## Background
People who teach, present or stream alone lose a fixed camera's picture as soon as they walk to a whiteboard. A specialist maker of desk studio equipment wants a desktop pan-tilt camera robot: a small camera that turns and tilts by itself to follow a person. Dealers will stock it, show it on the counter and repair it. Sales are put at 500 a year.

## Goals
- Pan through at least 260° in all. Tilt from 40° below the horizon to 80° above it.
- Turn by 180° in under 1 s without the base creeping on the desk.
- Return to a stored view within 1°.
- Keep pointing where it points when the power is cut.
- Stay upright on a surface sloped by 15°, in any pose.
- Let a dealer replace the camera, either motor or the sockets with hand tools.

## Constraints
- In motion, everything but the desk cables stays inside a cylinder 120 mm across and 145 mm high, so that it fits beside a monitor.
- Mass under 450 g.
- A hand may lean on the head with 100 N, or twist either axis against its end of travel with 3 N m.
- It runs from an ordinary 5 V, 15 W USB-C charger and takes no more than 0.5 A from the computer. Video and commands go over USB.
- Desk cables lie still while it moves, and no wire shows between moving parts.
- Indoor use at 5 to 35 °C, with household dust, up to eight hours a day.
- Dealers sell it at about 950 dollars, which leaves about 350 for parts and assembly. Any tooling must be paid back within the first year's 500.

## Design

## What the moves and the hand ask for

The camera weighs little, so the moves are easy and the hand is the real load. I limit acceleration to 2000 deg/s², or 35 rad/s². About 0.3 kg turns on the pan axis at a radius of roughly 30 mm, so panning takes 0.3 x 0.03² x 35 = 0.009 N m. The desk grip gives about 3.7 N x 0.5 x 16 mm = 0.03 N m, so the base should stay put.

The head I estimate at 143 g, with its centre 2.6 mm off the tilt axis. That is 0.004 N m of weight and about as much again to accelerate it.

Holding still without power rules out direct-drive gimbal motors, which let go when switched off. A geared servo holds by friction: 0.004 N m through 320:1 is about 12 µN m at its motor. I take one bus servo of 34 x 20 x 23 mm for both axes, rated at 0.22 N m and 438 deg/s, with a 12-bit absolute encoder. Its torque is far more than the moves need; speed, holding and size choose it. Two stalled servos draw 2.4 A, which a 3 A charger gives and a computer port may not. So there are two USB-C sockets, one for the computer and one for the motors' supply.

## A cube hung from one side

A fork would carry the head at both sides and take the overhang off the bearings. It also needs a second milled arm and a second bearing seat in line with the first. With 350 dollars to spend, I try one arm.

Along the tilt axis lie 23 mm of servo, 3.5 mm of horn and 26 mm of hub, 52.5 mm in all, of which 51.4 mm lie inside the head. That fits a 60 mm cube. The body is 60 mm square too, so one flat arm lies along both. The cube's corner swings at a radius of 42.1 mm, and the body's top lies 45.8 mm below the axis, which leaves 3.7 mm.

The servo's output must not carry the head. Its journal is 5 mm long, so a 3 N m sideways twist would put 600 N on each end of it, in a nylon case. Two 6702 bearings, 10 mm apart in one bore of the head, take that twist with 300 N each, against a static rating of 585 N.

A centred 100 N loads them with 270 and 170 N. The worst place is about 29 mm off centre, away from the arm, with the body turned so that this lies over a corner of the pad; further out the robot tips. There the inner bearing takes 100 x (27 + 29) / 10 = 560 N.

The same load bends the arm with 100 N x 61 mm = 6.1 N m. The arm is 22 x 5.3 mm with a wire channel in it. At the two cover screws its section modulus is about 28 mm³, so the stress is about 220 MPa, against 240 MPa for 6061-T6 at yield.

In both joints the servo rides on the hub by its horn, and a 0.46 mm stainless bracket only stops its case from turning. A stiff mount would force the case and the bearings to agree to hundredths of a millimetre.

## Wires past two axes

The sockets sit in the foot, so the desk cables lie still. A slip ring would want the pan axis, where the horn is, and 260° doesn't need one. Instead, a 2.8 mm supply lead climbs through an arc window in the pan hub and coils two turns round the horn, in a chamber 3.5 mm high under an acetal lid. Narrow grooves in foot and floor grip its jacket.

The pan servo hangs output down, and its case turns with the body. The body's height follows: 5 mm of floor, 23 of servo, 0.4 of gap and 0.8 of roof make 29.2 mm.

One 6705 bearing carries the body, as the floor has room for a single row. The leaning hand tilts it with 100 N x 29 mm = 2.9 N m, against an estimated 5 N m that it can bear. In the foot, a 3 mm pin runs in an arc groove of the floor's neck and stops the body at ±155°. At 18.85 mm from the axis, 3 N m puts 159 N on it. The tilt hub has a like pin.

Two 1.5 mm leads leave the controller through a window in the arm's root, run up the covered channel and pass the hollow tilt hub into a slack loop in the head.

## Cut from solid at 500 a year

A die-casting tool for the head alone, at a guessed 15,000 dollars, adds 30 dollars to each of the first 500, and the bearing seats would still be bored. An extruded head would carry its bearing block along all 54 mm, and most of that would be milled away.

So head, face, back, arm, body and floor are milled from 6061 and anodised black. Walls are 1.2 mm in the head and 1.5 mm in the body. Hubs and spacer are turned. Brackets, sole plate, arm cover and lid are laser-cut sheet. The pad and the lens's dust ring need only steel-rule dies.

The foot is mild steel, painted, because weight does good there. A stainless sole plate backs a silicone pad 41.5 mm square.

The bearings are bonded with 0.03 mm of play, since a press fit would take the running play out of rings this thin. Servos, horns, bearings, the 32 mm USB camera, standoffs, plugs and screws are bought.

## Closing it, and opening it again

I bond the pan bearing and hub into the floor, coil the lead, fit lid and servo, and screw on the foot from below. Socket board, sole plate, pad and controller follow, and then the body shell goes on. The tilt hub goes into the head with its bearings, then the tilt drive, then the arm. The arm is screwed to the body, both head leads are plugged in through its root, and the cover hides them. Face and back close the head.

For repair, four M3 screws open the face, and spare lead lets the camera be unplugged. The pad has holes over the sole plate's screws, so the sockets come out without peeling it. Both servos are held by screws alone, though the pan servo needs foot, shell and controller off first.

## Against the brief

- **Travel:** met, with 300° of pan and tilt from -45° to +90°.
- **180° in under 1 s:** met by calculation. Two ramps of 0.22 s cover 96°, and the rest takes 0.19 s, so 0.63 s.
- **No creep:** 0.009 against 0.03 N m; to be tested on polished desks.
- **Stored view within 1°:** to be tested. I expect 0.5° of backlash and 0.09° per encoder step.
- **Holding without power:** to be tested, as it rests on gear friction.
- **15° slope:** to be tested. With the centre of mass about 49 mm up and 4 mm toward the arm, it tips near 19°.
- **Room:** met, at 100 mm across and 127 mm high with the head tilted.
- **Mass:** about 375 g by the sum of the pieces, under 450 g; to be weighed.
- **100 N:** to be tested. At the worst place the inner tilt bearing sees 560 N of its 585 N and the arm 220 MPa of its 240, and a push that also drives the head against its stop can take the bearing slightly over. With the hand 17 mm toward the free side and 24 mm forward, it takes 100 x (27 + 17) / 10 = 440 N downward and, from a stop pin that bears 8.4 mm off the axis and 14.4 mm in from the outer bearing, 100 x 24 / 8.4 x 14.4 / 10 = 411 N sideways, together about 600 N or 3% over. Handbooks allow a ball bearing that is almost at rest up to twice its static rating if faint dents do no harm, so the bearing can stay, but the head must still tilt smoothly after the test.
- **3 N m:** to be tested. The tilt pin, the harder pressed of the two, takes 3 N m / 8.4 mm = 357 N at 0.9 mm from its hub. That bends it at about 120 MPa, where even mild steel bears 235, and puts 357 x 14.4 / 10 = 514 N on the inner tilt bearing, of its 585. But the pin meets the head along a short line and will dent it slightly, and the arm's 1.5 mm floor would crush round the tilt hub's dowel if that took everything, so the screws' clamping must share it; how tight they must be for that is still to be worked out.
- **Power:** met by calculation. Two stalled servos take 2.4 A x 5 V = 12 W, or 13.8 W if the charger also feeds the electronics, under 15 W, and the computer's side needs about 0.35 A, under 0.5 A.
- **Still cables, hidden wires:** met.
- **Heat, dust and eight-hour days:** to be tested. Sealed or shielded bearings, narrow gaps and foam are the only seals.
- **Repair with hand tools:** met for camera, servos and sockets. The bonded bearings are not a counter repair.
- **Cost:** not costed. The single arm, the common servo, the sheet parts and the lack of moulds serve it, but parts and assembly need quotes against the 350 dollars before release, and so do the dies and any fixtures, to show that the first 500 pay them back.

Some weak spots remain. The coiled lead has only about 10 mm to spare at the stop and needs a life test. The camera may see only about 4.4 V, to be measured on the first sample. There is no stop button. The servos are held to rated torque, which presses a finger under the head with about 12 N (0.22 N m over 18 mm), and with more if it sits nearer the tilt axis. This stays open: the tilt moves need only about 0.01 N m besides friction, so the tilt servo's torque limit must be lowered and the push measured before release.

design.py (build123d, millimetres) builds the pieces and their assembly, and ends with product, the parts list, where each made piece names the folder of its shop programs. Its other words: bodies: what moves as one, the first standing still; joins: how the copies of a body hold; joints: a tree, each at 0 in the pose drawn; cables: drawn only; order: each copy with the way it comes from, and how far; show: about six seconds of the product at work; yearly: how many are made in a year; spec: the ratings, loads, sizes and flows of such a product; drives: what moves each axis; tools: tool points with their payload. Part 1 of 2:

FILE: design.py
"""Whitebox: a desktop pan-tilt camera robot. The body pans on a steel foot; a cube head tilts on one side arm."""
from math import atan2, cos, degrees, radians, sin, tan

from build123d import *


# ---------------------------------------------------------------- outside
EDGE, LEAD = 0.5, 0.3  # chamfers on edges that show, and lead-ins
FOOT_W, FOOT_R, FOOT_H = 44, 5, 7.2
FOOT_Z = 0.3  # the pad stands this proud
PAN_GAP = 2.8
BODY_W, BODY_R, BODY_H = 60, 5, 29.2
HEAD_W, HEAD_R, HEAD_GAP = 60, 5.5, 15.8
HEAD_DEEP = 60
ARM_W, ARM_T, ARM_SPAN, ARM_GAP = 22, 5.3, 59, 0.3
FACE_PITCH = 49
LENS_D, LENS_RIM, LENS_PROUD, LENS_FIELD, GLASS_D, PUPIL_D = 16.4, 1, 1, 0.8, 6.4, 3
WALL, HEAD_WALL = 1.5, 1.2  # body and head
FOOT_TOP = FOOT_Z + FOOT_H
BODY_Z = FOOT_TOP + PAN_GAP
TILT_Z = BODY_Z + BODY_H + HEAD_GAP + HEAD_W / 2
ARM_X = HEAD_W / 2 + ARM_GAP
PAN_RANGE, TILT_RANGE, OVERRUN = (-150, 150), (-45, 90), 5  # the hard stops lie OVERRUN beyond each limit

# ---------------------------------------------------------------- threads, pins, fits
PITCH = {2: 0.4, 2.5: 0.45, 3: 0.5, 12: 0.5}
CLEAR = {2: 2.4, 2.5: 2.9, 3: 3.4}
SINK = {2: 4.5, 2.5: 5.6}  # ISO 10642 countersinks
POINT = 118
FLOAT_HOLE = 2.6  # lets a bracket find its place round an M2 screw
PIN_L, DOWEL_D, DOWEL_HOLE, STOP_D, STOP_HOLE = 6, 2, 2.03, 3, 2.97  # ISO 2338 m6 pins in reamed holes: dowels are bonded, stop pins pressed
DOWEL_PROUD, DOWEL_MOUTH = 1.3, 2.4  # every pilot is longer than this, and enters before its dowel
DOWEL_IN = PIN_L - DOWEL_PROUD
PILOT = {DOWEL_HOLE: 1.85, STOP_HOLE: 2.8}
BOND, SLIP = 0.03, 0.05  # play on diameter: for retaining compound, and of a pilot
STANDOFF_THREAD, POST_STUD, CAMERA_STUD = 4.5, 4, 3
SHEET = 0.46  # stainless, for the sole plate and both servo brackets

# ---------------------------------------------------------------- bus servo, horn and bearings
SERVO_L, SERVO_W, SERVO_H, SERVO_NOSE = 34, 20, 23, 9.5
SERVO_MID = SERVO_NOSE - SERVO_L / 2
NOSE_HOLE, TAIL_HOLE, SIDE_HOLE = SERVO_MID + 15, SERVO_MID - 15, 8
SERVO_HOLES = [(x, y) for x in (TAIL_HOLE, NOSE_HOLE) for y in (-SIDE_HOLE, SIDE_HOLE)]
SERVO_SOCKET = (SERVO_MID, -18)  # on both long sides
SERVO_SEAMS, SERVO_THREAD, OUTPUT_THREAD = (7, 15), 6, 6
SPLINE_D, SPLINE_TEETH, SPLINE_TOP, OUTPUT_D, OUTPUT_IN = 4.95, 25, 3.3, 6, 5
HORN_D, HORN_GAP, HORN_FACE, HORN_BOSS, HORN_SEAT, HORN_TOP, HORN_CBORE, HORN_PCD = 15, 0.5, 3.5, 7, 4.5, 5.5, 5.2, 11
HORN_HOLES = [(HORN_PCD / 2 * cos(radians(a)), HORN_PCD / 2 * sin(radians(a))) for a in range(45, 360, 90)]
HORN_DOWEL = (0, HORN_PCD / 2)  # in each hub; it enters one of the horn's four plain holes
HORN_PASS, HUB_HOLE = HORN_D + 1, 2.2
PAN_BORE, PAN_OD, TILT_BORE, TILT_OD, BEARING_W = 25, 32, 15, 21, 4  # 6705 and 6702

# ---------------------------------------------------------------- leads
# Supply lead: two AWG 24 cores (0.9 each), a screened AWG 32 pair (1.0), an AWG 28 and an AWG 32 core, in a jacket of 0.25.
SUPPLY_D, LEAD_D, LEAD_PITCH = 2.8, 1.5, 1.6
SUPPLY_R, LEAD_R, LOOP_R = 3 * SUPPLY_D, 4.6, 9  # bends
GRIP_W = SUPPLY_D - 0.2  # a groove in the foot and one in the floor grip the supply lead by its jacket

# ---------------------------------------------------------------- pan joint and body
ROOF, SERVO_ROOF, SERVO_GAP, SHELL_FILLET = 1.6, 0.8, 0.4, 3.3
PAN_FACE_Z = BODY_Z + BODY_H - SERVO_ROOF - SERVO_GAP - SERVO_H
FLOOR_T = PAN_FACE_Z - BODY_Z
FLOOR_PLAY, FLOOR_PITCH, FLOOR_BOSS_R, FLOOR_THREAD = 0.1, 50, 2.5, 5.7
CHAMBER_R, CHAMBER_FLAT, CHAMBER_CORNER, CHAMBER_Z = 26, -18.7, 7, PAN_FACE_Z - HORN_FACE  # the supply lead coils in here, under the lid
EXIT_Y, EXIT_L, EXIT_RIB, EXIT_RISE = CHAMBER_R - GRIP_W / 2, 16.5, 1.2, -8
COIL_Z, COIL_TURNS, COIL_SWELL, COIL_SQUEEZE = (CHAMBER_Z + PAN_FACE_Z) / 2, 2, 1.1, 0.84
RAMP_Y, RAMP_SLOPE, RAMP_IN, RAMP_OUT = -9.8, 60, 36, 42  # the lead's way up through the hub
WINDOW_R, WINDOW_W, WINDOW_SWEEP = 9.6, 4, 90  # in the hub; the lead's plug passes it end on
PAN_FLANGE, PAN_FLANGE_D, PAN_LIP_D = 0.8, 26.8, 29.6
PAN_SEAT_Z = CHAMBER_Z - PAN_FLANGE
PAN_BEARING_Z = PAN_SEAT_Z - BEARING_W
NECK_D, NECK_H, COLLAR_D = 43, 2.4, 34
STOP_R, STOP_ANGLE, STOP_GROOVE_W, STOP_GROOVE_H, STOP_PROUD = 18.85, -45, 3.5, 2.2, 2
STOP_AT = (STOP_R * cos(radians(STOP_ANGLE)), STOP_R * sin(radians(STOP_ANGLE)))
STOP_SWEEP = PAN_RANGE[1] + OVERRUN - 1  # the groove's round end lets the pin on by one degree more
PAN_SPIGOT, PAN_DOWEL = 1.8, (9, 0)
PAN_HUB_Z = PAN_BEARING_Z - PAN_SPIGOT
PAN_HUB_H = CHAMBER_Z - PAN_HUB_Z
POST_PITCH, POST_H, LID_T, LID_PLAY, LID_LEFT = 41, 8, 1, 0.5, -22.8
LINK_BAR, LINK_SLIT, LINK_NECK, LINK_EYE, LINK_EYE_D, LINK_PLAY = 4.2, 0.8, 2, (-25.6, 18.5), 5, 0.5
LINK_X = TAIL_HOLE - LINK_BAR / 2 - LINK_SLIT - LINK_NECK / 2

# ---------------------------------------------------------------- inside the foot
PAD_T, PAD_RIM, PAD_PLAY, PAD_HOLE, SOLE_PLAY = 1, 1, 0.25, 4.8, 0.15
SOLE_TOP, SOLE_SCREWS, SOLE_THREAD = PAD_T + SHEET, [(x * 17, y) for x in (-1, 1) for y in (-17, -1.5)], 3.2
RING_SEAT_D, RING_RELIEF_D, RING_RELIEF, STOP_LOBE_D = 27, COLLAR_D + 0.8, 0.3, 5
RELIEF_Z = PAN_BEARING_Z - RING_RELIEF
STOP_PIN_Z = FOOT_TOP + STOP_PROUD - PIN_L
FOOT_SEAT_Z, FOOT_CBORE = 4.3, 4.3
SOCKET_BOARD_Z, SOCKET_BOARD_T, SOCKET_PLAY, BOARD_HOLE = 2, 0.8, 0.15, 2.2
SOCKET_TOP = SOCKET_BOARD_Z + SOCKET_BOARD_T
SOCKET_BOARD_W, SOCKET_BOARD_Y, SOCKET_LEG_X, SOCKET_LEG_Y = 36.2, (8.6, 20.85), (-20.6, -5.6), (5.1, 12.5, 15.5)
SOCKET_SCREWS, SOCKET_THREAD = [(-15.3, 17.5), (15.3, 17.5)], 2.9
SOCKET_SLIDE = 1.1  # the board goes in this far forward, then slides back into the windows
USB_W, USB_H, USB_L, USB_WINDOW, USB_PITCH = 8.94, 3.26, 7.35, (9.3, 3.6), 14  # USB Type-C receptacles
USB_AT = [(side * USB_PITCH / 2, FOOT_W / 2 - USB_L / 2) for side in (1, -1)]  # computer, motor supply
USB_ROOM_Z, PARTS_ROOM_Z, FOOT_FILLET = 6.2, 4.2, 1.7
FOOT_SOCKET_AT, FOOT_LEAD_Z = (-13.1, 6.1), 3.7
PARTS_ROOM, PARTS_ROOM_AT = (22, 7), (0.5, 12)
PLUG_ROOMS = [((FOOT_SOCKET_AT[0], 9), (14, 9.4)), ((FOOT_SOCKET_AT[0], 4.7), (11.8, 7.4))]  # header; plug and the fan of its cores
RISER_R, RISER_Y, WAY_Z = 12, -6.8, PAN_HUB_Z + 0.1  # the lead's way breaks through into the hub's socket
FOOT_POCKET, FOOT_POCKET_AT = (22, 6.8, 3.3), (0, -16.5)

# ---------------------------------------------------------------- arm
CHANNEL_W, CHANNEL_D, CHANNEL_L, CHANNEL_Z = 7, 17.4, 64.5, 2.3
COVER_W, COVER_T, COVER_RECESS, COVER_PLAY, COVER_PITCH = 19.8, 1.21, 1.25, 0.25, (12.4, 36)
COVER_Z, COVER_MOUTH = ARM_T - COVER_RECESS, 2.8  # the mouths of the threads clear the screws' heads
COVER_SCREWS = [(x * COVER_PITCH[0] / 2, (y * COVER_PITCH[1] - ARM_SPAN) / 2) for x in (-1, 1) for y in (-1, 1)]
ROOT_Y, ROOT_PITCH, ROOT_PAD, ROOT_STEP_W, ROOT_STEP_H = -58, 12.8, (22.5, 20), 8, 1
ROOT_WALL, ROOT_BOSS_W, ROOT_PLAY, ROOT_WINDOW = 6, 18, 0.1, (15, 6, 2.5)
ROOT_SCREWS = [(0, -ROOT_PITCH / 2), (0, ROOT_PITCH / 2)]
ARM_SCREWS = [(x, ROOT_Y + y) for x, y in ROOT_SCREWS]
ARM_STEP, ARM_SOCKET = ARM_GAP + ROOT_STEP_H, 0.8
WIRE_BORE, WIRE_EDGE, ROOT_EDGE, ROOT_EDGE_L = 6, 0.2, 0.4, 12

# ---------------------------------------------------------------- tilt joint and head
PLATE_T, PLATE_SKIN, LIP_H, LIP_W, LIP_PLAY, LIP_CORNER, LIP_R = 3, 1.2, 1, 1.2, 0.1, 13, 6
FACE_CBORE, FACE_CBORE_H = 5.7, 2.2
SHELL_L, HEAD_ROOM, HEAD_FILLET = HEAD_DEEP - 2 * PLATE_T, HEAD_W - 2 * HEAD_WALL, 4.1
BOSS_L, FACE_BOSS_R, FACE_THREAD, KEY_D, KEY_NOTCH = 10.5, 2.75, 8, 3, 9
BACK_SCREWS, BACK_BOSS_R, BACK_THREAD = [(-26.5, 0), (26.5, 0)], 2.5, 5.7
TILT_SPACER, TILT_RELIEF_D, TILT_RELIEF, TILT_PASS_D, SECTOR_D, SECTOR_T = 6, 19.6, 1, 15.5, 19.2, 2.5
TILT_BEARING_X = [ARM_X - ARM_STEP - BEARING_W - k * (BEARING_W + TILT_SPACER) for k in (0, 1)]  # the inner one stops on the shell's shoulder
SEAT_DEEP = HEAD_W / 2 - TILT_BEARING_X[1]
BLOCK_T, BLOCK_W, BLOCK_FRONT, BLOCK_BACK = SEAT_DEEP + TILT_RELIEF + SECTOR_T, 24, 12.5, 12
BLOCK_X = HEAD_W / 2 - BLOCK_T
BLOCK_SCREWS, BLOCK_THREAD = [(21, -9.5), (21, 9.5)], 4.2
WEB_T, WEB_END, LUG_R, CLIP_SCREW = 3, 18, 3.5, (0, -25.5)
STOP_TIP_R, STOP_FACE_R, STOP_SLOT = 9.3, 10.4, 3.4
TILT_HUB_L, TILT_COLLAR_D, TILT_COLLAR = 26, 16.8, 0.7
TILT_HUB_X = ARM_X + ARM_SOCKET - TILT_HUB_L
HUB_JOURNAL = TILT_BEARING_X[1] - TILT_HUB_X
TILT_FACE_X = TILT_HUB_X - HORN_FACE
TILT_PIN_X, TILT_DOWEL = BLOCK_X + 1.1, (5.25, 0)
PILOT_DEEP, NOTCH_W, NOTCH_L = 2.3, 3.4, 7.2
BEND_R, BRACKET_TOE, BRACKET_REACH, BRACKET_WINDOW, BRACKET_WINDOW_R, BRACKET_WINDOW_Z = 0.5, 5, 23.5, (14, 8), 2, 7
BEND_START, BRACKET_FOOT = BLOCK_FRONT - BEND_R, BRACKET_REACH - TILT_FACE_X
BRACKET_HOLES = [(y, x - TILT_FACE_X) for x, y in BLOCK_SCREWS]  # along the bend, and up the foot
NOSE_HOLES = [(-SIDE_HOLE, NOSE_HOLE), (SIDE_HOLE, NOSE_HOLE)]
CLIP_BORE, CLIP_T, CLIP_W, CLIP_REACH = 2.8, 0.8, 6, 5.5  # the clip grips both leads by their jackets
CAMERA_W, CAMERA_T, CAMERA_PITCH, CAMERA_BOSS_D, CAMERA_BOSS_H, CAMERA_POST, CAMERA_THREAD = 32, 1.6, 28, 5, 6, 7, 3.7
CAMERA_Z = CAMERA_BOSS_H + CAMERA_POST  # from the outer face
CAMERA_SOCKET_Y = 14
LENS_HOLE = LENS_D + 0.4
FOAM_D, FOAM_T, FOAM_FITTED = 23, 3, 2
LOCK_RING_Z, LENS_THREAD = PLATE_SKIN + FOAM_FITTED, 12  # M12 x 0.5 lens mount
HOLDER_W, HOLDER_BASE, HOLDER_D, HOLDER_PITCH = 16, 3, 14.4, 20
GLASS_Z, GLASS_T = LENS_FIELD - LENS_PROUD + 0.3, 1.5

# ---------------------------------------------------------------- controller and plugs
POST_Z = PAN_FACE_Z + LID_T
BOARD_Z, BOARD_T = POST_Z + POST_H, 1.6
BOARD_TOP = BOARD_Z + BOARD_T
BOARD_HALF, BOARD_RIGHT, BOARD_CORNER, BOARD_PLAY, BOARD_NOTCH = 27, 23.3, 9, 1, (-18.2, -8.5, 22.8)
SUPPLY_SOCKET_AT, CAMERA_SOCKET_AT, TILT_SOCKET_AT, PAN_SOCKET_AT = (6.9, 19.3), (22.5, -3.7), (22.5, 3.7), (6, -23.3)  # their mouths
SERVO_PLUG, CAMERA_PLUG, SUPPLY_PLUG = (4.3, 2.2, 3.2), (5, 1.9, 3.2), (10.5, 1.5, 4)  # wide, thick, depth in the socket
SERVO_HEADER, CAMERA_HEADER, SUPPLY_HEADER = (5.5, 5.5, 3.5), (6, 4.2, 2.9), (12.75, 6.1, 2)  # Molex 53048-0310, JST SM04B-SRSS-TB, Molex 504050-0691
PLUG_GRIP = 1.8
PLUG_PRESS = 0.04
TILT_LOOP, LOOP_X = (26, -25), 9.4  # how far the slack loop reaches behind and below the tilt axis
FACE_LOOP = (-23.5, 14)  # spare lead, so that the opened faceplate can be unplugged

UP = (Align.CENTER, Align.CENTER, Align.MIN)
DOWN = (Align.CENTER, Align.CENTER, Align.MAX)


def square(pitch):
    return [(x * pitch / 2, y * pitch / 2) for x, y in ((1, 1), (-1, 1), (-1, -1), (1, -1))]


def level(z):
    return Plane.XY.offset(z)


def edges_at(part, z):
    return part.edges().filter_by(Plane.XY).filter_by_position(Axis.Z, z - 1e-3, z + 1e-3)


def rim(part, z):
    """The outer edges of the largest flat face at that height."""
    return part.faces().filter_by(Plane.XY).filter_by_position(Axis.Z, z - 1e-3, z + 1e-3).sort_by(SortBy.AREA)[-1].outer_wire().edges()


def ring(part, d, z):
    """The round edge of that diameter at that height."""
    return [e for e in edges_at(part, z).filter_by(GeomType.CIRCLE) if abs(2 * e.radius - d) < 1e-3]


def corners(sketch):
    """The vertices of a sketch at which its outline has a kink."""
    ways = lambda v: [e.tangent_at(t) for e in sketch.edges() for t in (0, 1) if (e.position_at(t) - Vector(v)).length < 1e-5]
    return [v for v in sketch.vertices() if len(w := ways(v)) == 2 and w[0].cross(w[1]).length > 0.02]


def drilled_depth(d, thread):
    return thread + 2 * PITCH[d]


def blind(d, depth, pilot, pilot_depth):
    """A tapped or reamed blind hole down from z = 0, with the pilot hole and its point below."""
    with BuildPart(mode=Mode.PRIVATE) as hole:
        with BuildSketch(Plane.XZ):
            Polygon((0, 0), (0, -pilot_depth - pilot / 2 / tan(radians(POINT / 2))), (pilot / 2, -pilot_depth), (pilot / 2, -depth), (d / 2, -depth), (d / 2, 0), align=None)
        revolve(axis=Axis.Z)
    return hole.part


def tapped(d, thread):
    return blind(d, thread, d - PITCH[d], drilled_depth(d, thread))


def reamed(d, depth):
    return blind(d, depth, PILOT[d], depth + 0.6)


# ================================================================ foot
def foot_outline(inset=0):
    with BuildSketch(mode=Mode.PRIVATE) as s:
        RectangleRounded(FOOT_W - 2 * inset, FOOT_W - 2 * inset, FOOT_R - inset)
    return s.sketch


def socket_board_outline(play=0, slide=0, radius=1.3):
    half, back, left, right = SOCKET_BOARD_W / 2 + play, SOCKET_BOARD_Y[1] + play, SOCKET_LEG_X[0] - play, SOCKET_LEG_X[1] + play
    front, toe, knee, hip = SOCKET_BOARD_Y[0] - play - slide, SOCKET_LEG_Y[0] - play - slide, *(y + play / 2 for y in SOCKET_LEG_Y[1:])
    with BuildSketch(mode=Mode.PRIVATE) as s:
        Polygon((left, toe), (right, toe), (right, front), (half, front), (half, back), (-half, back), (-half, hip), (left, knee), align=None)
        fillet([v for v in s.vertices() if (v.X, v.Y) != (right, front)], radius)
        fillet(corners(s), 1)
    return s.sketch


def socket_board_pocket():
    return socket_board_outline(SOCKET_PLAY, SOCKET_SLIDE, FOOT_FILLET)


def usb_room():
    front, back = FOOT_W / 2 - USB_L - SOCKET_SLIDE - 0.5, FOOT_W / 2 - PAD_RIM
    with BuildSketch(mode=Mode.PRIVATE) as s:
        with Locations((0, (front + back) / 2)):
            RectangleRounded(USB_PITCH + USB_W + 2.8, back - front, FOOT_FILLET)
    return s.sketch


def parts_room():
    """Over the fuses, resistors and tracks of the socket board."""
    with BuildSketch(mode=Mode.PRIVATE) as s:
        with Locations(PARTS_ROOM_AT):
            RectangleRounded(*PARTS_ROOM, FOOT_FILLET)
    return s.sketch


def plug_room():
    with BuildSketch(mode=Mode.PRIVATE) as s:
        for at, size in PLUG_ROOMS:
            with Locations(at):
                RectangleRounded(*size, FOOT_FILLET)
    return s.sketch


def ramp_corners():
    """The corners of the supply lead's way: before its plug in the foot, under the hub's window, and over it."""
    half, x = (COIL_Z - FOOT_LEAD_Z) / 2 / tan(radians(RAMP_SLOPE)), FOOT_SOCKET_AT[0]
    return (x, RAMP_Y - (x + half) * tan(radians(RAMP_IN)), FOOT_LEAD_Z), (-half, RAMP_Y, FOOT_LEAD_Z), (half, RAMP_Y, COIL_Z)


def wire_way():
    turn, rise, _ = ramp_corners()
    with BuildSketch(mode=Mode.PRIVATE) as s:
        with BuildLine():
            FilletPolyline(FOOT_SOCKET_AT, turn[:2], rise[:2], radius=SUPPLY_R)
            offset(amount=GRIP_W / 2)
        make_face()
    return s.sketch


def riser_hole():
    """Under the hub's window; the lead's plug passes it end on."""
    with BuildSketch(mode=Mode.PRIVATE) as s:
        Circle(RISER_R)
        with Locations((0, RISER_Y)):
            Rectangle(FOOT_W, FOOT_W, align=(Align.CENTER, Align.MIN), mode=Mode.SUBTRACT)
        fillet(corners(s), FOOT_FILLET)
    return s.sketch


def foot_pocket():
    with BuildSketch(mode=Mode.PRIVATE) as s:
        with Locations(FOOT_POCKET_AT):
            RectangleRounded(*FOOT_POCKET)
    return s.sketch


def ring_relief():
    """Clears the floor's collar and the bearing's outer ring, with a lobe round the stop pin."""
    with BuildSketch(mode=Mode.PRIVATE) as s:
        Circle(RING_RELIEF_D / 2)
        with Locations(STOP_AT):
            Circle(STOP_LOBE_D / 2)
        fillet(corners(s), 0.5)
    return s.sketch


USB_PLANE = Plane((0, FOOT_W / 2, SOCKET_TOP + USB_H / 2), x_dir=(1, 0, 0), z_dir=(0, 1, 0))


def usb_windows():
    with BuildSketch(mode=Mode.PRIVATE) as s:
        with Locations(*[(x, 0) for x, y in USB_AT]):
            SlotOverall(*USB_WINDOW)
    return s.sketch


def make_foot():
    with BuildPart() as foot:
        extrude(level(FOOT_Z) * foot_outline(), FOOT_H)
        chamfer(foot.edges().filter_by(Plane.XY), EDGE)
        # seat of the hub and of the bearing's inner ring
        extrude(level(RELIEF_Z) * ring_relief(), FOOT_H, dir=(0, 0, 1), mode=Mode.SUBTRACT)
        with Locations((0, 0, RELIEF_Z)):
            Cylinder(RING_SEAT_D / 2, RING_RELIEF, align=UP)
        with Locations((0, 0, FOOT_TOP)):
            Hole(PAN_BORE / 2, FOOT_TOP - PAN_HUB_Z)
        chamfer(ring(foot, PAN_BORE, PAN_BEARING_Z), LEAD)
        # recess for sole plate and pad, socket board and wire way from below
        for outline, top in ((foot_outline(PAD_RIM), SOLE_TOP), (socket_board_pocket(), SOCKET_TOP), (parts_room(), PARTS_ROOM_Z), (usb_room(), USB_ROOM_Z),
                             (plug_room(), WAY_Z), (wire_way(), WAY_Z), (riser_hole(), WAY_Z), (foot_pocket(), WAY_Z)):
            extrude(outline, top, dir=(0, 0, 1), mode=Mode.SUBTRACT)
        extrude(USB_PLANE * usb_windows(), -PAD_RIM - FOOT_FILLET, mode=Mode.SUBTRACT)
        with Locations(*HORN_HOLES):
            Hole(HUB_HOLE / 2, FOOT_TOP)
            Hole(FOOT_CBORE / 2, FOOT_SEAT_Z)
        with Locations((*PAN_DOWEL, PAN_HUB_Z)):
            CounterSinkHole(DOWEL_HOLE / 2, DOWEL_MOUTH / 2, counter_sink_angle=90)
        for screws, z, deep in ((SOCKET_SCREWS, SOCKET_TOP, SOCKET_THREAD), (SOLE_SCREWS, SOLE_TOP, SOLE_THREAD)):
            with Locations(*[Location((x, y, z), (180, 0, 0)) for x, y in screws]):
                add(tapped(2, deep), mode=Mode.SUBTRACT)
        with Locations((*STOP_AT, RELIEF_Z)):
            add(reamed(STOP_HOLE, RELIEF_Z - STOP_PIN_Z), mode=Mode.SUBTRACT)
    return foot.part


def make_sole_plate():
    # closes the foot and backs the whole pad
    with BuildPart() as sole:
        extrude(foot_outline(PAD_RIM + SOLE_PLAY), SHEET)
        with Locations(*SOLE_SCREWS):
            Hole(CLEAR[2] / 2)
    return sole.part


def make_foot_pad():
    with BuildPart() as pad:
        extrude(foot_outline(PAD_RIM + PAD_PLAY), PAD_T)
        with Locations(*SOLE_SCREWS):  # the heads of the sole's screws lie in these
            Hole(PAD_HOLE / 2)
    return pad.part


def make_socket_board():
    with BuildPart() as board:
        extrude(socket_board_outline(), SOCKET_BOARD_T)
        with Locations(*SOCKET_SCREWS):
            Hole(BOARD_HOLE / 2)
    return board.part


def arc_slot(radius, middle, sweep, width):
    with BuildSketch(mode=Mode.PRIVATE) as s:
        with BuildLine(mode=Mode.PRIVATE) as path:
            CenterArc((0, 0), radius, middle - sweep / 2, sweep)
        SlotArc(path.edge(), width)
    return s.sketch


def hub_window():
    """The supply lead climbs here, and can be changed with the bearing left in place."""
    return arc_slot(WINDOW_R, -90, WINDOW_SWEEP, WINDOW_W)


def make_pan_hub():
    with BuildPart() as hub:
        Cylinder((PAN_BORE - BOND) / 2, PAN_HUB_H, align=UP)  # journal of the 6705, and spigot
        with Locations((0, 0, PAN_HUB_H)):
            Cylinder(PAN_FLANGE_D / 2, PAN_FLANGE, align=DOWN)
        Hole(HORN_BOSS / 2)
        extrude(hub_window(), PAN_HUB_H, dir=(0, 0, 1), mode=Mode.SUBTRACT)
        chamfer(ring(hub, PAN_BORE - BOND, 0) + list(edges_at(hub, PAN_HUB_H).filter_by(lambda e: e.radius < PAN_BORE / 2)), LEAD)
        with Locations(*HORN_HOLES):
            Hole(HUB_HOLE / 2)
        with Locations(Location((*PAN_DOWEL, 0), (180, 0, 0)), (*HORN_DOWEL, PAN_HUB_H)):
            add(reamed(DOWEL_HOLE, DOWEL_IN), mode=Mode.SUBTRACT)
    return hub.part


# ================================================================ body
def body_outline(inset=0):
    with BuildSketch(mode=Mode.PRIVATE) as s:
        RectangleRounded(BODY_W - 2 * inset, BODY_W - 2 * inset, BODY_R - inset)
    return s.sketch


def coil_room():
    """Round, but flat beside the servo's tail and along the rib of the way out."""
    with BuildSketch(mode=Mode.PRIVATE) as s:
        Circle(CHAMBER_R)
        with Locations((CHAMBER_FLAT, 0)):
            Rectangle(BODY_W, BODY_W, align=(Align.MAX, Align.CENTER), mode=Mode.SUBTRACT)
        with Locations((0, CHAMBER_R - GRIP_W - EXIT_RIB)):
            Rectangle(BODY_W, BODY_W, align=(Align.MAX, Align.MIN), mode=Mode.SUBTRACT)
        fillet([v for v in corners(s) if v.X < -1], CHAMBER_CORNER)
    return s.sketch


def coil_chamber():
    """The room, and the groove behind a round-nosed rib in which the lead leaves it."""
    with BuildSketch(mode=Mode.PRIVATE) as s:
        add(coil_room())
        with Locations((0, EXIT_Y)):
            Rectangle(EXIT_L, GRIP_W, align=(Align.MAX, Align.CENTER))
        with Locations((-EXIT_L, EXIT_Y)):
            Circle(GRIP_W / 2)
        with Locations((0, CHAMBER_R - GRIP_W - EXIT_RIB / 2)):
            Circle(EXIT_RIB / 2, mode=Mode.SUBTRACT)
    return s.sketch


def link_room(right, across, neck, end):
    """Open to the floor's left edge: round the pan bracket's bar as far as x = right, and beside its neck as far as y = end."""
    left = -BODY_W / 2 - 2
    with BuildSketch(mode=Mode.PRIVATE) as s:
        Polygon((left, -across), (right, -across), (right, across), (neck, across), (neck, end), (left, end), align=None)
        fillet(s.vertices(), 1.7)
    return s.sketch


def link_seat():
    """The bracket's eye lies on this; it also keeps the chamber's wall off the servo."""
    return link_room(CHAMBER_FLAT + 2, SERVO_W / 2 + 1.5, LINK_EYE[0] + LINK_EYE_D / 2 + LINK_PLAY / 2, LINK_EYE[1] + LINK_EYE_D / 2 + LINK_PLAY)


def link_pocket():
    """Under the bracket's screws and neck."""
    return link_room(TAIL_HOLE + LINK_BAR / 2 + LINK_PLAY, SERVO_W / 2 + 1, LINK_X + LINK_NECK, LINK_EYE[1] - LINK_EYE_D / 2 - LINK_PLAY)


def stop_groove():
    return arc_slot(STOP_R, STOP_ANGLE, 2 * STOP_SWEEP, STOP_GROOVE_W)


def make_body_floor():
    collar = PAN_BEARING_Z - BODY_Z
    with BuildPart() as floor:
        extrude(body_outline(WALL + FLOOR_PLAY), FLOOR_T)
        chamfer(rim(floor, FLOOR_T), LEAD)
        Cylinder(NECK_D / 2, NECK_H, align=DOWN)
        Cylinder(COLLAR_D / 2, -collar, align=DOWN)
        for outline, deep in ((coil_chamber(), PAN_FACE_Z - CHAMBER_Z), (link_pocket(), PAN_FACE_Z - CHAMBER_Z), (link_seat(), SHEET)):
            extrude(level(FLOOR_T) * outline, deep, dir=(0, 0, -1), mode=Mode.SUBTRACT)
        Hole(PAN_LIP_D / 2)
        with Locations((0, 0, collar)):  # seat of the 6705, which stops on the lip
            Hole((PAN_OD + BOND) / 2, BEARING_W)
        chamfer(ring(floor, PAN_OD + BOND, collar) + ring(floor, NECK_D, -NECK_H), LEAD)
        extrude(level(-NECK_H) * stop_groove(), STOP_GROOVE_H, dir=(0, 0, 1), mode=Mode.SUBTRACT)
        with Locations(*square(POST_PITCH), LINK_EYE):
            Hole(2 / 2)
        with Locations(*[Location((x, y, 0), (180, 0, 0)) for x, y in square(FLOOR_PITCH)]):
            CounterSinkHole(CLEAR[2] / 2, SINK[2] / 2, counter_sink_angle=90)
    return floor.part


def pan_bracket_outline():
    heel = -SIDE_HOLE - LINK_BAR / 2
    with BuildSketch(mode=Mode.PRIVATE) as s:
        with Locations((TAIL_HOLE, heel)):
            Rectangle(LINK_BAR, -2 * heel, align=(Align.CENTER, Align.MIN))
            Rectangle(TAIL_HOLE - LINK_X, LINK_BAR, align=(Align.MAX, Align.MIN))
        with Locations((LINK_X, heel)):
            Rectangle(LINK_NECK, LINK_EYE[1] - heel, align=(Align.CENTER, Align.MIN))
        with Locations(LINK_EYE):
            Circle(LINK_EYE_D / 2)
        fillet(corners(s), 0.35)
    return s.sketch


def make_pan_bracket():
    """Torque arm: the servo rides on the hub, and this long neck holds its tail along y but yields in x and z."""
    with BuildPart() as bracket:
        extrude(pan_bracket_outline(), SHEET, dir=(0, 0, 1))
        with Locations(*SERVO_HOLES[:2]):
            Hole(CLEAR[2] / 2)
        with Locations(LINK_EYE):
            Hole(FLOAT_HOLE / 2)
    return bracket.part


def deck_outline(left, play):
    """Of the controller and the coil's lid: a C round the servo, with a notch in which the supply lead comes up."""
    start, end, depth = BOARD_NOTCH
    with BuildSketch(mode=Mode.PRIVATE) as s:
        Rectangle(2 * BOARD_HALF, 2 * BOARD_HALF)
        chamfer(s.vertices(), BOARD_CORNER)
        with Locations((left, 0)):
            Rectangle(BOARD_RIGHT - left, BODY_W, align=(Align.MIN, Align.CENTER), mode=Mode.INTERSECT)
        with Locations((SERVO_NOSE + play, 0)):
            Rectangle(BODY_W, SERVO_W + 2 * play, align=(Align.MAX, Align.CENTER), mode=Mode.SUBTRACT)
        with Locations((start, depth)):
            Rectangle(end - start, BODY_W, align=Align.MIN, mode=Mode.SUBTRACT)
        fillet(s.vertices(), 1)
    return s.sketch


def controller_outline():
    return deck_outline(-BOARD_HALF, BOARD_PLAY)


def lid_outline():
    return deck_outline(LID_LEFT, LID_PLAY)


def make_coil_lid():
    # lies flush with the servo's face, and the supply lead slides under both
    with BuildPart() as lid:
        extrude(lid_outline(), LID_T)
        with Locations(*square(POST_PITCH)):
            Hole(CLEAR[2] / 2)
    return lid.part


def make_controller_board():
    with BuildPart() as board:
        extrude(controller_outline(), BOARD_T)
        with Locations(*square(POST_PITCH)):
            Hole(BOARD_HOLE / 2)
    return board.part


def body_room():
    """The hollow of the body, between its four corner bosses and the boss for the arm."""
    inside = BODY_W - 2 * WALL
    with BuildSketch(mode=Mode.PRIVATE) as s:
        Rectangle(inside, inside)
        with Locations(*square(FLOOR_PITCH + 2 * (BODY_R - FLOOR_BOSS_R))):
            RectangleRounded(2 * BODY_R, 2 * BODY_R, FLOOR_BOSS_R, mode=Mode.SUBTRACT)
        with Locations((BODY_W / 2, 0)):
            RectangleRounded(2 * ROOT_WALL, ROOT_BOSS_W, 1, mode=Mode.SUBTRACT)
        fillet(corners(s), SHELL_FILLET)
    return s.sketch


def servo_recess():
    with BuildSketch(mode=Mode.PRIVATE) as s:
        with Locations((SERVO_MID, 0)):
            RectangleRounded(SERVO_L + 2, SERVO_W + 2, SHELL_FILLET)
    return s.sketch


def root_step(play=0):
    """The step that locates and clocks the arm in the side of the body."""
    with BuildSketch(mode=Mode.PRIVATE) as s:
        SlotCenterToCenter(ROOT_PITCH, ROOT_STEP_W - play, rotation=90)
    return s.sketch


def root_window():
    """Through arm and shell: the head's two plugs go into the controller here, once the body is shut."""
    with BuildSketch(mode=Mode.PRIVATE) as s:
        RectangleRounded(*ROOT_WINDOW)
    return s.sketch


ROOT_PLANE = Plane((BODY_W / 2, 0, TILT_Z + ROOT_Y - BODY_Z), x_dir=(0, 1, 0), z_dir=(1, 0, 0))


def make_body_shell():
    with BuildPart() as shell:
        extrude(body_outline(), BODY_H)
        chamfer(shell.edges().filter_by(Plane.XY), EDGE)
        extrude(body_outline(WALL), FLOOR_T, mode=Mode.SUBTRACT)
        extrude(body_room(), BODY_H - ROOF, mode=Mode.SUBTRACT)
        extrude(servo_recess(), BODY_H - SERVO_ROOF, mode=Mode.SUBTRACT)
        with Locations(*[Location((x, y, FLOOR_T), (180, 0, 0)) for x, y in square(FLOOR_PITCH)]):
            add(tapped(2, FLOOR_THREAD), mode=Mode.SUBTRACT)
        extrude(ROOT_PLANE * root_step(), -ROOT_STEP_H - 0.1, mode=Mode.SUBTRACT)
        with BuildSketch(ROOT_PLANE):
            add(root_window())
            with Locations(*ROOT_SCREWS):
                Circle(2.5 / 2)
        extrude(amount=-ROOT_WALL, mode=Mode.SUBTRACT)
    return shell.part


# ================================================================ arm (origin on the tilt axis, in its inner face)
def arm_outline(width=ARM_W):
    with BuildSketch(mode=Mode.PRIVATE) as s:
        with Locations((0, -ARM_SPAN / 2)):
            SlotCenterToCenter(ARM_SPAN, width, rotation=90)
    return s.sketch


def root_pad():
    with BuildSketch(mode=Mode.PRIVATE) as s:
        with Locations((0, ROOT_Y)):
            SlotOverall(*ROOT_PAD, rotation=90)
    return s.sketch


def channel():
    """The leads' way, with room for the hub screws at its upper end and for the plugs at its root."""
    with BuildSketch(mode=Mode.PRIVATE) as s:
        with Locations((0, 0), (0, ROOT_Y)):
            Circle(CHANNEL_D / 2)
        SlotCenterPoint((0, -CHANNEL_L / 2), (0, 0), CHANNEL_W)
        fillet(corners(s), 2)
    return s.sketch


def root_edge():
    """The part of the root's window whose edges are chamfered: the leads bend over them."""
    with BuildSketch(mode=Mode.PRIVATE) as s:
        with Locations((0, ROOT_Y)):
            RectangleRounded(ROOT_EDGE_L, *ROOT_WINDOW[1:])
    return s.sketch


def make_arm():
    with BuildPart() as arm:
        extrude(arm_outline(), ARM_T)
        chamfer(rim(arm, ARM_T), EDGE)
        chamfer(rim(arm, 0), LEAD)
        extrude(root_pad(), -ARM_GAP)
        extrude(Pos(0, ROOT_Y) * root_step(ROOT_PLAY), -ARM_STEP)
        chamfer(rim(arm, -ARM_STEP), LEAD)
        Cylinder(TILT_COLLAR_D / 2, ARM_STEP, align=DOWN)  # reaches the outer bearing's inner ring
        with Locations((0, 0, -ARM_STEP)):
            Hole(TILT_BORE / 2, ARM_STEP + ARM_SOCKET)
        chamfer(ring(arm, TILT_BORE, -ARM_STEP), LEAD)
        extrude(level(ARM_T) * arm_outline(COVER_W), -COVER_RECESS, mode=Mode.SUBTRACT)
        extrude(level(CHANNEL_Z) * channel(), ARM_T, mode=Mode.SUBTRACT)
        Hole(WIRE_BORE / 2)
        extrude(Pos(0, ROOT_Y) * root_window(), ARM_T, both=True, mode=Mode.SUBTRACT)
        chamfer(ring(arm, WIRE_BORE, CHANNEL_Z), WIRE_EDGE)
        extrude(level(CHANNEL_Z - ROOT_EDGE) * root_edge(), ROOT_EDGE, taper=-45, mode=Mode.SUBTRACT)
        with Locations(*[(x, y, COVER_Z) for x, y in COVER_SCREWS]):
            CounterSinkHole(2 / 2, COVER_MOUTH / 2, counter_sink_angle=90)
        with Locations(Location((*TILT_DOWEL, ARM_SOCKET), (180, 0, 0))):
            Hole(DOWEL_HOLE / 2)
            Cone(0, DOWEL_MOUTH / 2, DOWEL_MOUTH / 2 / tan(radians(POINT / 2)), align=DOWN, mode=Mode.SUBTRACT)
        with Locations(*[(x, y, CHANNEL_Z) for x, y in HORN_HOLES]):
            CounterSinkHole(HUB_HOLE / 2, SINK[2] / 2, counter_sink_angle=90)
        with Locations(*[(x, y, CHANNEL_Z) for x, y in ARM_SCREWS]):
            CounterSinkHole(CLEAR[2.5] / 2, SINK[2.5] / 2, counter_sink_angle=90)
    return arm.part


def cover_outline():
    return arm_outline(COVER_W - 2 * COVER_PLAY)


def make_arm_cover():
    # lies flush in the arm's outer face
    with BuildPart() as cover:
        extrude(cover_outline(), COVER_T)
        with Locations(*[(x, y, COVER_T) for x, y in COVER_SCREWS]):
            CounterSinkHole(CLEAR[2] / 2, SINK[2] / 2, counter_sink_angle=90)
    return cover.part


HUB_PIN_PLANE = Plane((0, -TILT_BORE / 2, TILT_PIN_X - TILT_HUB_X), x_dir=(1, 0, 0), z_dir=(0, -1, 0))


def make_tilt_hub():
    """Origin in the face that lies on the horn."""
    with BuildPart() as hub:
        Cylinder((TILT_BORE - BOND) / 2, TILT_HUB_L, align=UP)  # journal of both 6702, and spigot
        with Locations((0, 0, HUB_JOURNAL)):
            Cylinder(TILT_COLLAR_D / 2, TILT_COLLAR, align=DOWN)
        Hole(WIRE_BORE / 2)
        Hole(HORN_BOSS / 2, PILOT_DEEP)
        chamfer(ring(hub, TILT_BORE - BOND, 0) + ring(hub, TILT_BORE - BOND, TILT_HUB_L) + ring(hub, HORN_BOSS, 0) + ring(hub, WIRE_BORE, TILT_HUB_L), LEAD)
        with Locations(*HORN_HOLES):
            Hole(HUB_HOLE / 2)
        with Locations((*TILT_DOWEL, TILT_HUB_L), Location((*HORN_DOWEL, 0), (180, 0, 0))):
            add(reamed(DOWEL_HOLE, DOWEL_IN), mode=Mode.SUBTRACT)
        with Locations(HUB_PIN_PLANE.location):
            Hole(STOP_HOLE / 2, TILT_BORE / 2)
        Box(TILT_BORE, NOTCH_W, NOTCH_L, align=(Align.MIN, Align.CENTER, Align.MIN), mode=Mode.SUBTRACT)  # the leads leave here
    return hub.part


def make_bearing_spacer():
    # between the inner rings of the two tilt bearings
    with BuildPart() as spacer:
        Cylinder(TILT_COLLAR_D / 2, TILT_SPACER, align=UP)
        Hole((TILT_BORE + SLIP) / 2)
        chamfer(ring(spacer, TILT_BORE + SLIP, TILT_SPACER), LEAD)
    return spacer.part


# ================================================================ head (z toward the face, y up)
def head_outline():
    with BuildSketch(mode=Mode.PRIVATE) as s:
        RectangleRounded(HEAD_W, HEAD_W, HEAD_R)
    return s.sketch


def head_room(end, stage):
    """The hollow as it is milled from the front (end 1) or the back (end -1).
    Stage 0 leaves that end's screw bosses, stage 1 the bearing block too, stage 2 also the web that braces it and the clip's lug."""
    wall = HEAD_ROOM / 2
    with BuildSketch(mode=Mode.PRIVATE) as s:
        Rectangle(HEAD_ROOM, HEAD_ROOM)
        if end > 0:
            with Locations(*square(FACE_PITCH + 2 * (HEAD_R - FACE_BOSS_R))):
                RectangleRounded(2 * HEAD_R, 2 * HEAD_R, FACE_BOSS_R, mode=Mode.SUBTRACT)
            with Locations((0, wall)):  # keys the faceplate
                Circle(KEY_D / 2, mode=Mode.SUBTRACT)
        else:
            with Locations(*BACK_SCREWS):
                Circle(BACK_BOSS_R, mode=Mode.SUBTRACT)
        if stage == 1:
            with Locations((HEAD_W / 2, 0)):
                RectangleRounded(2 * BLOCK_T, BLOCK_W, 1, mode=Mode.SUBTRACT)
        if stage == 2:
            web = [(BLOCK_X, BLOCK_W / 2 - 1), (WEB_END, wall), (wall, wall)]
            Polygon(*[(x, -y) for x, y in web], *web[::-1], align=None, mode=Mode.SUBTRACT)
            with Locations(CLIP_SCREW):
                Circle(LUG_R, mode=Mode.SUBTRACT)
        fillet(corners(s), HEAD_FILLET)
    return s.sketch


def head_levels(end):
    """The z down to which each stage goes; the last one reaches behind the other end's bosses."""
    return BLOCK_FRONT if end > 0 else -BLOCK_BACK, end * WEB_T / 2, -end * (SHELL_L / 2 - BOSS_L)


def stop_sector():
    """The hub's way through the block, and the arc in which its stop pin runs; x toward the back, y up."""
    low, high = TILT_RANGE[0] - OVERRUN - 90, TILT_RANGE[1] + OVERRUN - 90
    with BuildSketch(mode=Mode.PRIVATE) as s:
        Polygon((0, 0), *[(TILT_OD * cos(radians(a)), TILT_OD * sin(radians(a))) for a in (low, (low + high) / 2, high)], align=None)
        Circle(SECTOR_D / 2, mode=Mode.INTERSECT)
        for a, inward in ((low, 1), (high, -1)):  # the stop faces run on past the pin's tip, so that it bears with its flank
            with Locations(Rot(0, 0, a) * Pos(STOP_FACE_R / 2, inward * (STOP_SLOT - STOP_D) / 2)):
                SlotOverall(STOP_FACE_R, STOP_SLOT)
        Circle(TILT_PASS_D / 2)
    return s.sketch


SIDE_PLANE = Plane((HEAD_W / 2, 0, 0), x_dir=(0, 0, -1), z_dir=(1, 0, 0))


def make_head_shell():
    with BuildPart() as shell:
        extrude(head_outline(), SHELL_L / 2, both=True)
        chamfer(shell.edges().filter_by(Plane.XY), LEAD)
        for end in (1, -1):
            for stage, z in enumerate(head_levels(end)):
                extrude(level(z) * head_room(end, stage), SHELL_L, dir=(0, 0, end), mode=Mode.SUBTRACT)
        with Locations(*[(x, y, SHELL_L / 2) for x, y in square(FACE_PITCH)]):
            add(tapped(3, FACE_THREAD), mode=Mode.SUBTRACT)
        with Locations(*[Location((x, y, -SHELL_L / 2), (180, 0, 0)) for x, y in BACK_SCREWS]):
            add(tapped(2, BACK_THREAD), mode=Mode.SUBTRACT)
        with Locations(*[(x, y, BLOCK_FRONT) for x, y in BLOCK_SCREWS]):
            add(tapped(2, BLOCK_THREAD), mode=Mode.SUBTRACT)
        with Locations(CLIP_SCREW):
            Hole(3 / 2, WEB_T)
        with Locations(SIDE_PLANE.location):  # one bore seats both 6702
            CounterSinkHole((TILT_OD + BOND) / 2, TILT_OD / 2 + LEAD, SEAT_DEEP, 90)
            Hole(TILT_RELIEF_D / 2, SEAT_DEEP + TILT_RELIEF)
        extrude(SIDE_PLANE * stop_sector(), BLOCK_T, dir=(-1, 0, 0), mode=Mode.SUBTRACT)
    return shell.part


def face_lip(inset=0):
    """The lip that enters the head shell, clear of its corner bosses."""
    wide = HEAD_ROOM - 2 * (LIP_PLAY + inset)
    with BuildSketch(mode=Mode.PRIVATE) as s:
        Rectangle(wide, wide)
        chamfer(s.vertices(), LIP_CORNER - 2 * inset * (1 - cos(radians(45))))
        fillet(s.vertices(), LIP_R - inset)
    return s.sketch


def back_lip(inset=0):
    """The same at the back, clear of the bosses on both sides."""
    wide = HEAD_ROOM - 2 * (LIP_PLAY + inset)
    with BuildSketch(mode=Mode.PRIVATE) as s:
        RectangleRounded(wide, wide, LIP_R - inset)
        with Locations((-HEAD_ROOM / 2, 0), (HEAD_ROOM / 2, 0)):
            Circle(LIP_R + inset, mode=Mode.SUBTRACT)
        fillet(corners(s), 3.7 - inset)
    return s.sketch


def key_notch():
    """It takes the shell's key, so that the face goes on one way only, and it marks the top for the camera board."""
    with BuildSketch(mode=Mode.PRIVATE) as s:
        with Locations((0, -HEAD_ROOM / 2)):
            RectangleRounded(KEY_NOTCH, KEY_NOTCH, 2.5)
    return s.sketch


def head_plate(lip):
    """Origin in the outer face, z into the head."""
    with BuildPart(mode=Mode.PRIVATE) as plate:
        extrude(head_outline(), PLATE_T)
        chamfer(rim(plate, 0), EDGE)
        extrude(level(PLATE_T) * lip(), LIP_H)
        chamfer(rim(plate, PLATE_T + LIP_H), LEAD)
        extrude(level(PLATE_SKIN) * lip(LIP_W), PLATE_T + LIP_H, mode=Mode.SUBTRACT)
    return plate.part


def make_back_plate():
    with BuildPart() as plate:
        add(head_plate(back_lip))
        with Locations(*[Location((x, y, 0), (180, 0, 0)) for x, y in BACK_SCREWS]):
            CounterSinkHole(CLEAR[2] / 2, SINK[2] / 2, counter_sink_angle=90)
    return plate.part


def make_faceplate():
    with BuildPart() as plate:
        add(head_plate(face_lip))
        with Locations(*[Location((x, y, 0), (180, 0, 0)) for x, y in square(FACE_PITCH)]):
            CounterBoreHole(CLEAR[3] / 2, FACE_CBORE / 2, FACE_CBORE_H)
        Hole(LENS_HOLE / 2)
        extrude(level(PLATE_T) * key_notch(), LIP_H, mode=Mode.SUBTRACT)
        with Locations(*square(CAMERA_PITCH)):
            Cylinder(CAMERA_BOSS_D / 2, CAMERA_BOSS_H, align=UP)
        with Locations(*[(x, y, CAMERA_BOSS_H) for x, y in square(CAMERA_PITCH)]):
            add(tapped(2, CAMERA_THREAD), mode=Mode.SUBTRACT)
    return plate.part


def tilt_bracket_outline(reach):
    """The leg on the servo's nose, run on to y = reach, where the foot is bent up."""
    with BuildSketch(mode=Mode.PRIVATE) as s:
        with Locations((0, BRACKET_TOE)):
            Rectangle(BLOCK_W, reach - BRACKET_TOE, align=(Align.CENTER, Align.MIN))
        Circle(HORN_PASS / 2, mode=Mode.SUBTRACT)
        fillet([v for v in corners(s) if v.Y < BEND_START - 0.01 or reach > BEND_START], 1)
    return s.sketch


def make_tilt_bracket():
    """Torque tether: the servo rides on the hub, and this thin foot holds its case against turning but yields toward the axis."""
    with BuildPart() as bracket:
        extrude(tilt_bracket_outline(BEND_START), SHEET)
        with BuildSketch(Plane.YZ):
            with Locations((BEND_START, SHEET + BEND_R)):
                Circle(BEND_R + SHEET)
                Circle(BEND_R, mode=Mode.SUBTRACT)
                Rectangle(4 * SHEET, 4 * SHEET, align=(Align.MIN, Align.MAX), mode=Mode.INTERSECT)
        extrude(amount=BLOCK_W / 2, both=True)
        with BuildSketch(Plane.XZ.offset(-BLOCK_FRONT)) as foot:
            with Locations((0, SHEET + BEND_R)):
                Rectangle(BLOCK_W, BRACKET_FOOT - SHEET - BEND_R, align=(Align.CENTER, Align.MIN))
            fillet(foot.vertices().group_by(Axis.Y)[-1], 1)
            with Locations((0, BRACKET_WINDOW_Z)):
                RectangleRounded(*BRACKET_WINDOW, BRACKET_WINDOW_R, mode=Mode.SUBTRACT)
            with Locations(*BRACKET_HOLES):
                Circle(FLOAT_HOLE / 2, mode=Mode.SUBTRACT)
        extrude(amount=-SHEET)
        with Locations(*NOSE_HOLES):
            Hole(CLEAR[2] / 2)
    return bracket.part


def make_dust_ring():
    with BuildPart() as foam:
        Cylinder(FOAM_D / 2, FOAM_T, align=UP)
        Hole(LENS_HOLE / 2)
    return foam.part


# ================================================================ bought: connectors
def plug_outline(size):
    """Two cut corners key the plug."""
    with BuildSketch(mode=Mode.PRIVATE) as s:
        Rectangle(*size[:2])
        chamfer(s.vertices().group_by(Axis.Y)[-1], 0.5)
    return s.sketch


def make_plug(size):
    """Origin in the socket's mouth."""
    with BuildPart() as plug:
        extrude(plug_outline((size[0] + PLUG_PRESS, size[1])), -size[2])
        Box(size[0], size[1] + 0.4, PLUG_GRIP, align=UP)
    return plug.part

def mouth(header):
    return Plane((0, 0, header[2] / 2), x_dir=(1, 0, 0), z_dir=(0, -1, 0))


def make_socket(header, plug):
    """A side-entry header; origin on the board under its mouth, which faces -y."""
    with BuildPart() as socket:
        Box(*header, align=(Align.CENTER, Align.MIN, Align.MIN))
        extrude(mouth(header) * plug_outline(plug), -plug[2], mode=Mode.SUBTRACT)
    return socket.part


def make_usb_socket():
    """USB Type-C: mouth 8.34 x 2.56 x 6.2, tongue 6.69 x 0.7."""
    front = Plane((0, USB_L / 2, USB_H / 2), x_dir=(1, 0, 0), z_dir=(0, 1, 0))
    with BuildPart() as socket:
        with BuildSketch(front):
            RectangleRounded(USB_W, USB_H, 1.5)
        extrude(amount=-USB_L)
        with BuildSketch(front):
            RectangleRounded(8.34, 2.56, 1.2)
        extrude(amount=-6.2, mode=Mode.SUBTRACT)
        with BuildSketch(front.offset(-6.2)):
            Rectangle(6.69, 0.7)
        extrude(amount=4.45)
    return socket.part


# ================================================================ bought: servo (origin in its output face, z along the output)
SERVO_PORTS = [Plane((SERVO_SOCKET[0], side * SERVO_W / 2, SERVO_SOCKET[1]), x_dir=(1, 0, 0), z_dir=(0, side, 0)) for side in (1, -1)]


def make_servo_case():
    with BuildPart() as case:
        with BuildSketch():
            with Locations((SERVO_MID, 0)):
                RectangleRounded(SERVO_L, SERVO_W, 2)
        extrude(amount=-SERVO_H)
        chamfer(rim(case, -SERVO_H), EDGE)
        with BuildSketch(*[level(-z) for z in SERVO_SEAMS]):  # seams of gear cover, middle and back
            with Locations((SERVO_MID, 0)):
                Rectangle(SERVO_L + 1, SERVO_W + 1)
                RectangleRounded(SERVO_L - 0.5, SERVO_W - 0.5, 1.75, mode=Mode.SUBTRACT)
        extrude(amount=-0.3, mode=Mode.SUBTRACT)
        Hole((OUTPUT_D + SLIP) / 2, OUTPUT_IN)
        with Locations(*SERVO_HOLES):
            Hole(2 / 2, SERVO_THREAD)
        for port in SERVO_PORTS:
            extrude(port * plug_outline(SERVO_PLUG), -SERVO_PLUG[2], mode=Mode.SUBTRACT)
    return case.part


def spline():
    """25-tooth servo spline."""
    with BuildSketch(mode=Mode.PRIVATE) as s:
        Polygon(*[Vector(SPLINE_D / 2 - 0.25 * (k % 2), 0).rotate(Axis.Z, k * 180 / SPLINE_TEETH) for k in range(2 * SPLINE_TEETH)], align=None)
    return s.sketch


def make_servo_output():
    with BuildPart() as output:
        Cylinder(OUTPUT_D / 2, OUTPUT_IN, align=DOWN)
        extrude(spline(), SPLINE_TOP)
        with Locations((0, 0, SPLINE_TOP)):
            Hole(2.5 / 2, OUTPUT_THREAD)
    return output.part


def make_servo_horn():
    with BuildPart() as horn:
        with Locations((0, 0, HORN_GAP)):
            Cylinder(HORN_D / 2, HORN_FACE - HORN_GAP, align=UP)
            Cylinder((HORN_BOSS - SLIP) / 2, HORN_TOP - HORN_GAP, align=UP)
        chamfer(ring(horn, HORN_BOSS - SLIP, HORN_TOP), LEAD)
        extrude(spline(), SPLINE_TOP, mode=Mode.SUBTRACT)
        with Locations((0, 0, HORN_TOP)):
            CounterBoreHole(2.7 / 2, HORN_CBORE / 2, HORN_TOP - HORN_SEAT)
        with Locations(*HORN_HOLES):
            Hole(2 / 2)
        with Locations((0, 0, HORN_FACE)), PolarLocations(HORN_PCD / 2, 4):
            CounterSinkHole((DOWEL_D + SLIP) / 2, DOWEL_MOUTH / 2, counter_sink_angle=90)
    return horn.part


# ================================================================ bought: bearings, camera, fasteners, cable fittings
def make_inner_ring(bore):
    with BuildPart() as inner:
        Cylinder(bore / 2 + 1, BEARING_W, align=UP)
        Hole(bore / 2)
        chamfer(ring(inner, bore, 0) + ring(inner, bore, BEARING_W), 0.2)
    return inner.part


def make_outer_ring(bore, outside):
    with BuildPart() as outer:
        Cylinder(outside / 2, BEARING_W, align=UP)
        chamfer(outer.edges().filter_by(GeomType.CIRCLE), 0.2)
        Hole(bore / 2 + 1.02)
        with Locations((0, 0, 0), (0, 0, BEARING_W)):
            Hole(outside / 2 - 0.9, 0.3)
    return outer.part


# The camera's pieces have the faceplate's coordinates.
CAMERA_PORT = Plane((0, CAMERA_SOCKET_Y, CAMERA_Z + CAMERA_T + CAMERA_HEADER[1]))


def make_camera_board():
    with BuildPart() as board:
        with BuildSketch(level(CAMERA_Z)):
            RectangleRounded(CAMERA_W, CAMERA_W, 1.5)
            with Locations(*square(CAMERA_PITCH)):
                Circle(BOARD_HOLE / 2, mode=Mode.SUBTRACT)
        extrude(amount=CAMERA_T)
        with Locations((0, 0, CAMERA_Z)):
            Box(7, 6, 0.8, align=DOWN)  # image sensor
        with Locations((0, 0, CAMERA_Z + CAMERA_T)):
            Box(7, 7, 0.9, align=UP)  # USB video bridge
            with Locations((-9, -3)):
                Box(4, 5, 1.5, align=UP)  # flash memory
            with Locations((0, CAMERA_SOCKET_Y)):
                Box(CAMERA_HEADER[0], CAMERA_HEADER[2], CAMERA_HEADER[1], align=UP)  # upright JST SH header, at the board's lower edge
        extrude(CAMERA_PORT * plug_outline(CAMERA_PLUG), -CAMERA_PLUG[2], mode=Mode.SUBTRACT)
    return board.part


def make_lens_holder():
    with BuildPart() as holder:
        with BuildSketch(level(CAMERA_Z)):
            RectangleRounded(HOLDER_W, HOLDER_W, 1)
            SlotCenterToCenter(HOLDER_PITCH, 4)
        extrude(amount=-HOLDER_BASE)
        with Locations((0, 0, LOCK_RING_Z)):
            Cylinder(HOLDER_D / 2, CAMERA_Z - LOCK_RING_Z, align=UP)
            Cylinder(FOAM_D / 2 - 1, 1.5, align=UP)
        Hole(LENS_THREAD / 2)
    return holder.part


def make_lens():
    with BuildPart() as lens:
        with Locations((0, 0, -LENS_PROUD)):
            Cylinder(LENS_D / 2, LENS_PROUD + LOCK_RING_Z, align=UP)
            Cylinder(LENS_THREAD / 2, LENS_PROUD + CAMERA_Z - HOLDER_BASE, align=UP)
            Hole(LENS_D / 2 - LENS_RIM, LENS_FIELD)
        with Locations((0, 0, GLASS_Z)):
            Cylinder(GLASS_D / 2 + 0.5, GLASS_T, align=UP, mode=Mode.SUBTRACT)
        Hole(GLASS_D / 2)
        chamfer(ring(lens, LENS_D, -LENS_PROUD), 0.2)
    return lens.part


def make_lens_glass():
    edge, back, crown = GLASS_D / 2 + 0.5, GLASS_Z + GLASS_T, GLASS_Z - 0.5
    with BuildPart() as glass:
        with BuildSketch(Plane.XZ):
            with BuildLine():
                Polyline((0, crown), (0, back), (edge, back), (edge, GLASS_Z), (PUPIL_D / 2, GLASS_Z))
                TangentArc((0, crown), (PUPIL_D / 2, GLASS_Z), tangent=(1, 0))
            make_face()
        revolve(axis=Axis.Z)
    return glass.part


def make_screw(d, length, head, high, key, form="cap"):
    """Origin in the face that bears on the work; of a countersunk screw, in its top."""
    with BuildPart() as screw:
        Cylinder(d / 2, length, align=DOWN)
        chamfer(ring(screw, d, -length), 0.11 * d)
        if form == "countersunk":
            Cone(d / 2, head / 2, (head - d) / 2, align=DOWN)
        else:
            Cylinder(head / 2, high, align=UP)
            fillet(ring(screw, head, high), 0.2)
        with BuildSketch(level(high)):
            RegularPolygon(key / 2, 6, major_radius=False)
        extrude(amount=-max(0.7 * high, 0.4 * d), mode=Mode.SUBTRACT)
    return screw.part


def make_countersunk(d, length):
    return make_screw(d, length, 2.24 * d, 0, {2: 1.3, 2.5: 1.5}[d], "countersunk")


def make_standoff(length, stud):
    with BuildPart() as standoff:
        with BuildSketch():
            RegularPolygon(2, 6, major_radius=False)
        extrude(amount=length)
        Cylinder(2 / 2, stud, align=DOWN)
        with Locations((0, 0, length)):
            Hole(2 / 2, STANDOFF_THREAD)
    return standoff.part


def make_pin(d):
    with BuildPart() as pin:
        Cylinder(d / 2, PIN_L, align=UP)
        chamfer(pin.edges().filter_by(GeomType.CIRCLE), d / 10)
    return pin.part


def make_cable_clip():
    """A P-clip; origin under its screw, the leads run along x."""
    with BuildPart() as clip:
        with BuildSketch(Plane.YZ):
            with Locations((-CLIP_W / 2, 0)):
                Rectangle(CLIP_REACH + CLIP_W / 2, 2 * CLIP_T, align=Align.MIN)
            with Locations((CLIP_REACH, CLIP_BORE / 2 + CLIP_T)):
                Circle(CLIP_BORE / 2 + CLIP_T)
                Circle(CLIP_BORE / 2, mode=Mode.SUBTRACT)
        extrude(amount=CLIP_W / 2, both=True)
        Hole(CLEAR[3] / 2)
    return clip.part


# ================================================================ places
def facing(origin, z_dir, x_dir=(1, 0, 0)):
    return Plane(origin, x_dir=x_dir, z_dir=z_dir).location


def sideways(x):
    """On the tilt axis: z toward the arm, y up."""
    return facing((x, 0, TILT_Z), (1, 0, 0), (0, 1, 0))


FLIP = Rot(180, 0, 0)
PAN_SERVO = Pos(0, 0, PAN_FACE_Z) * FLIP
TILT_SERVO = facing((TILT_FACE_X, 0, TILT_Z), (1, 0, 0), (0, -1, 0))  # its tail points back and balances the camera
SERVOS = (PAN_SERVO, TILT_SERVO)
TILT_BRACKET = TILT_SERVO * Rot(0, 0, -90)
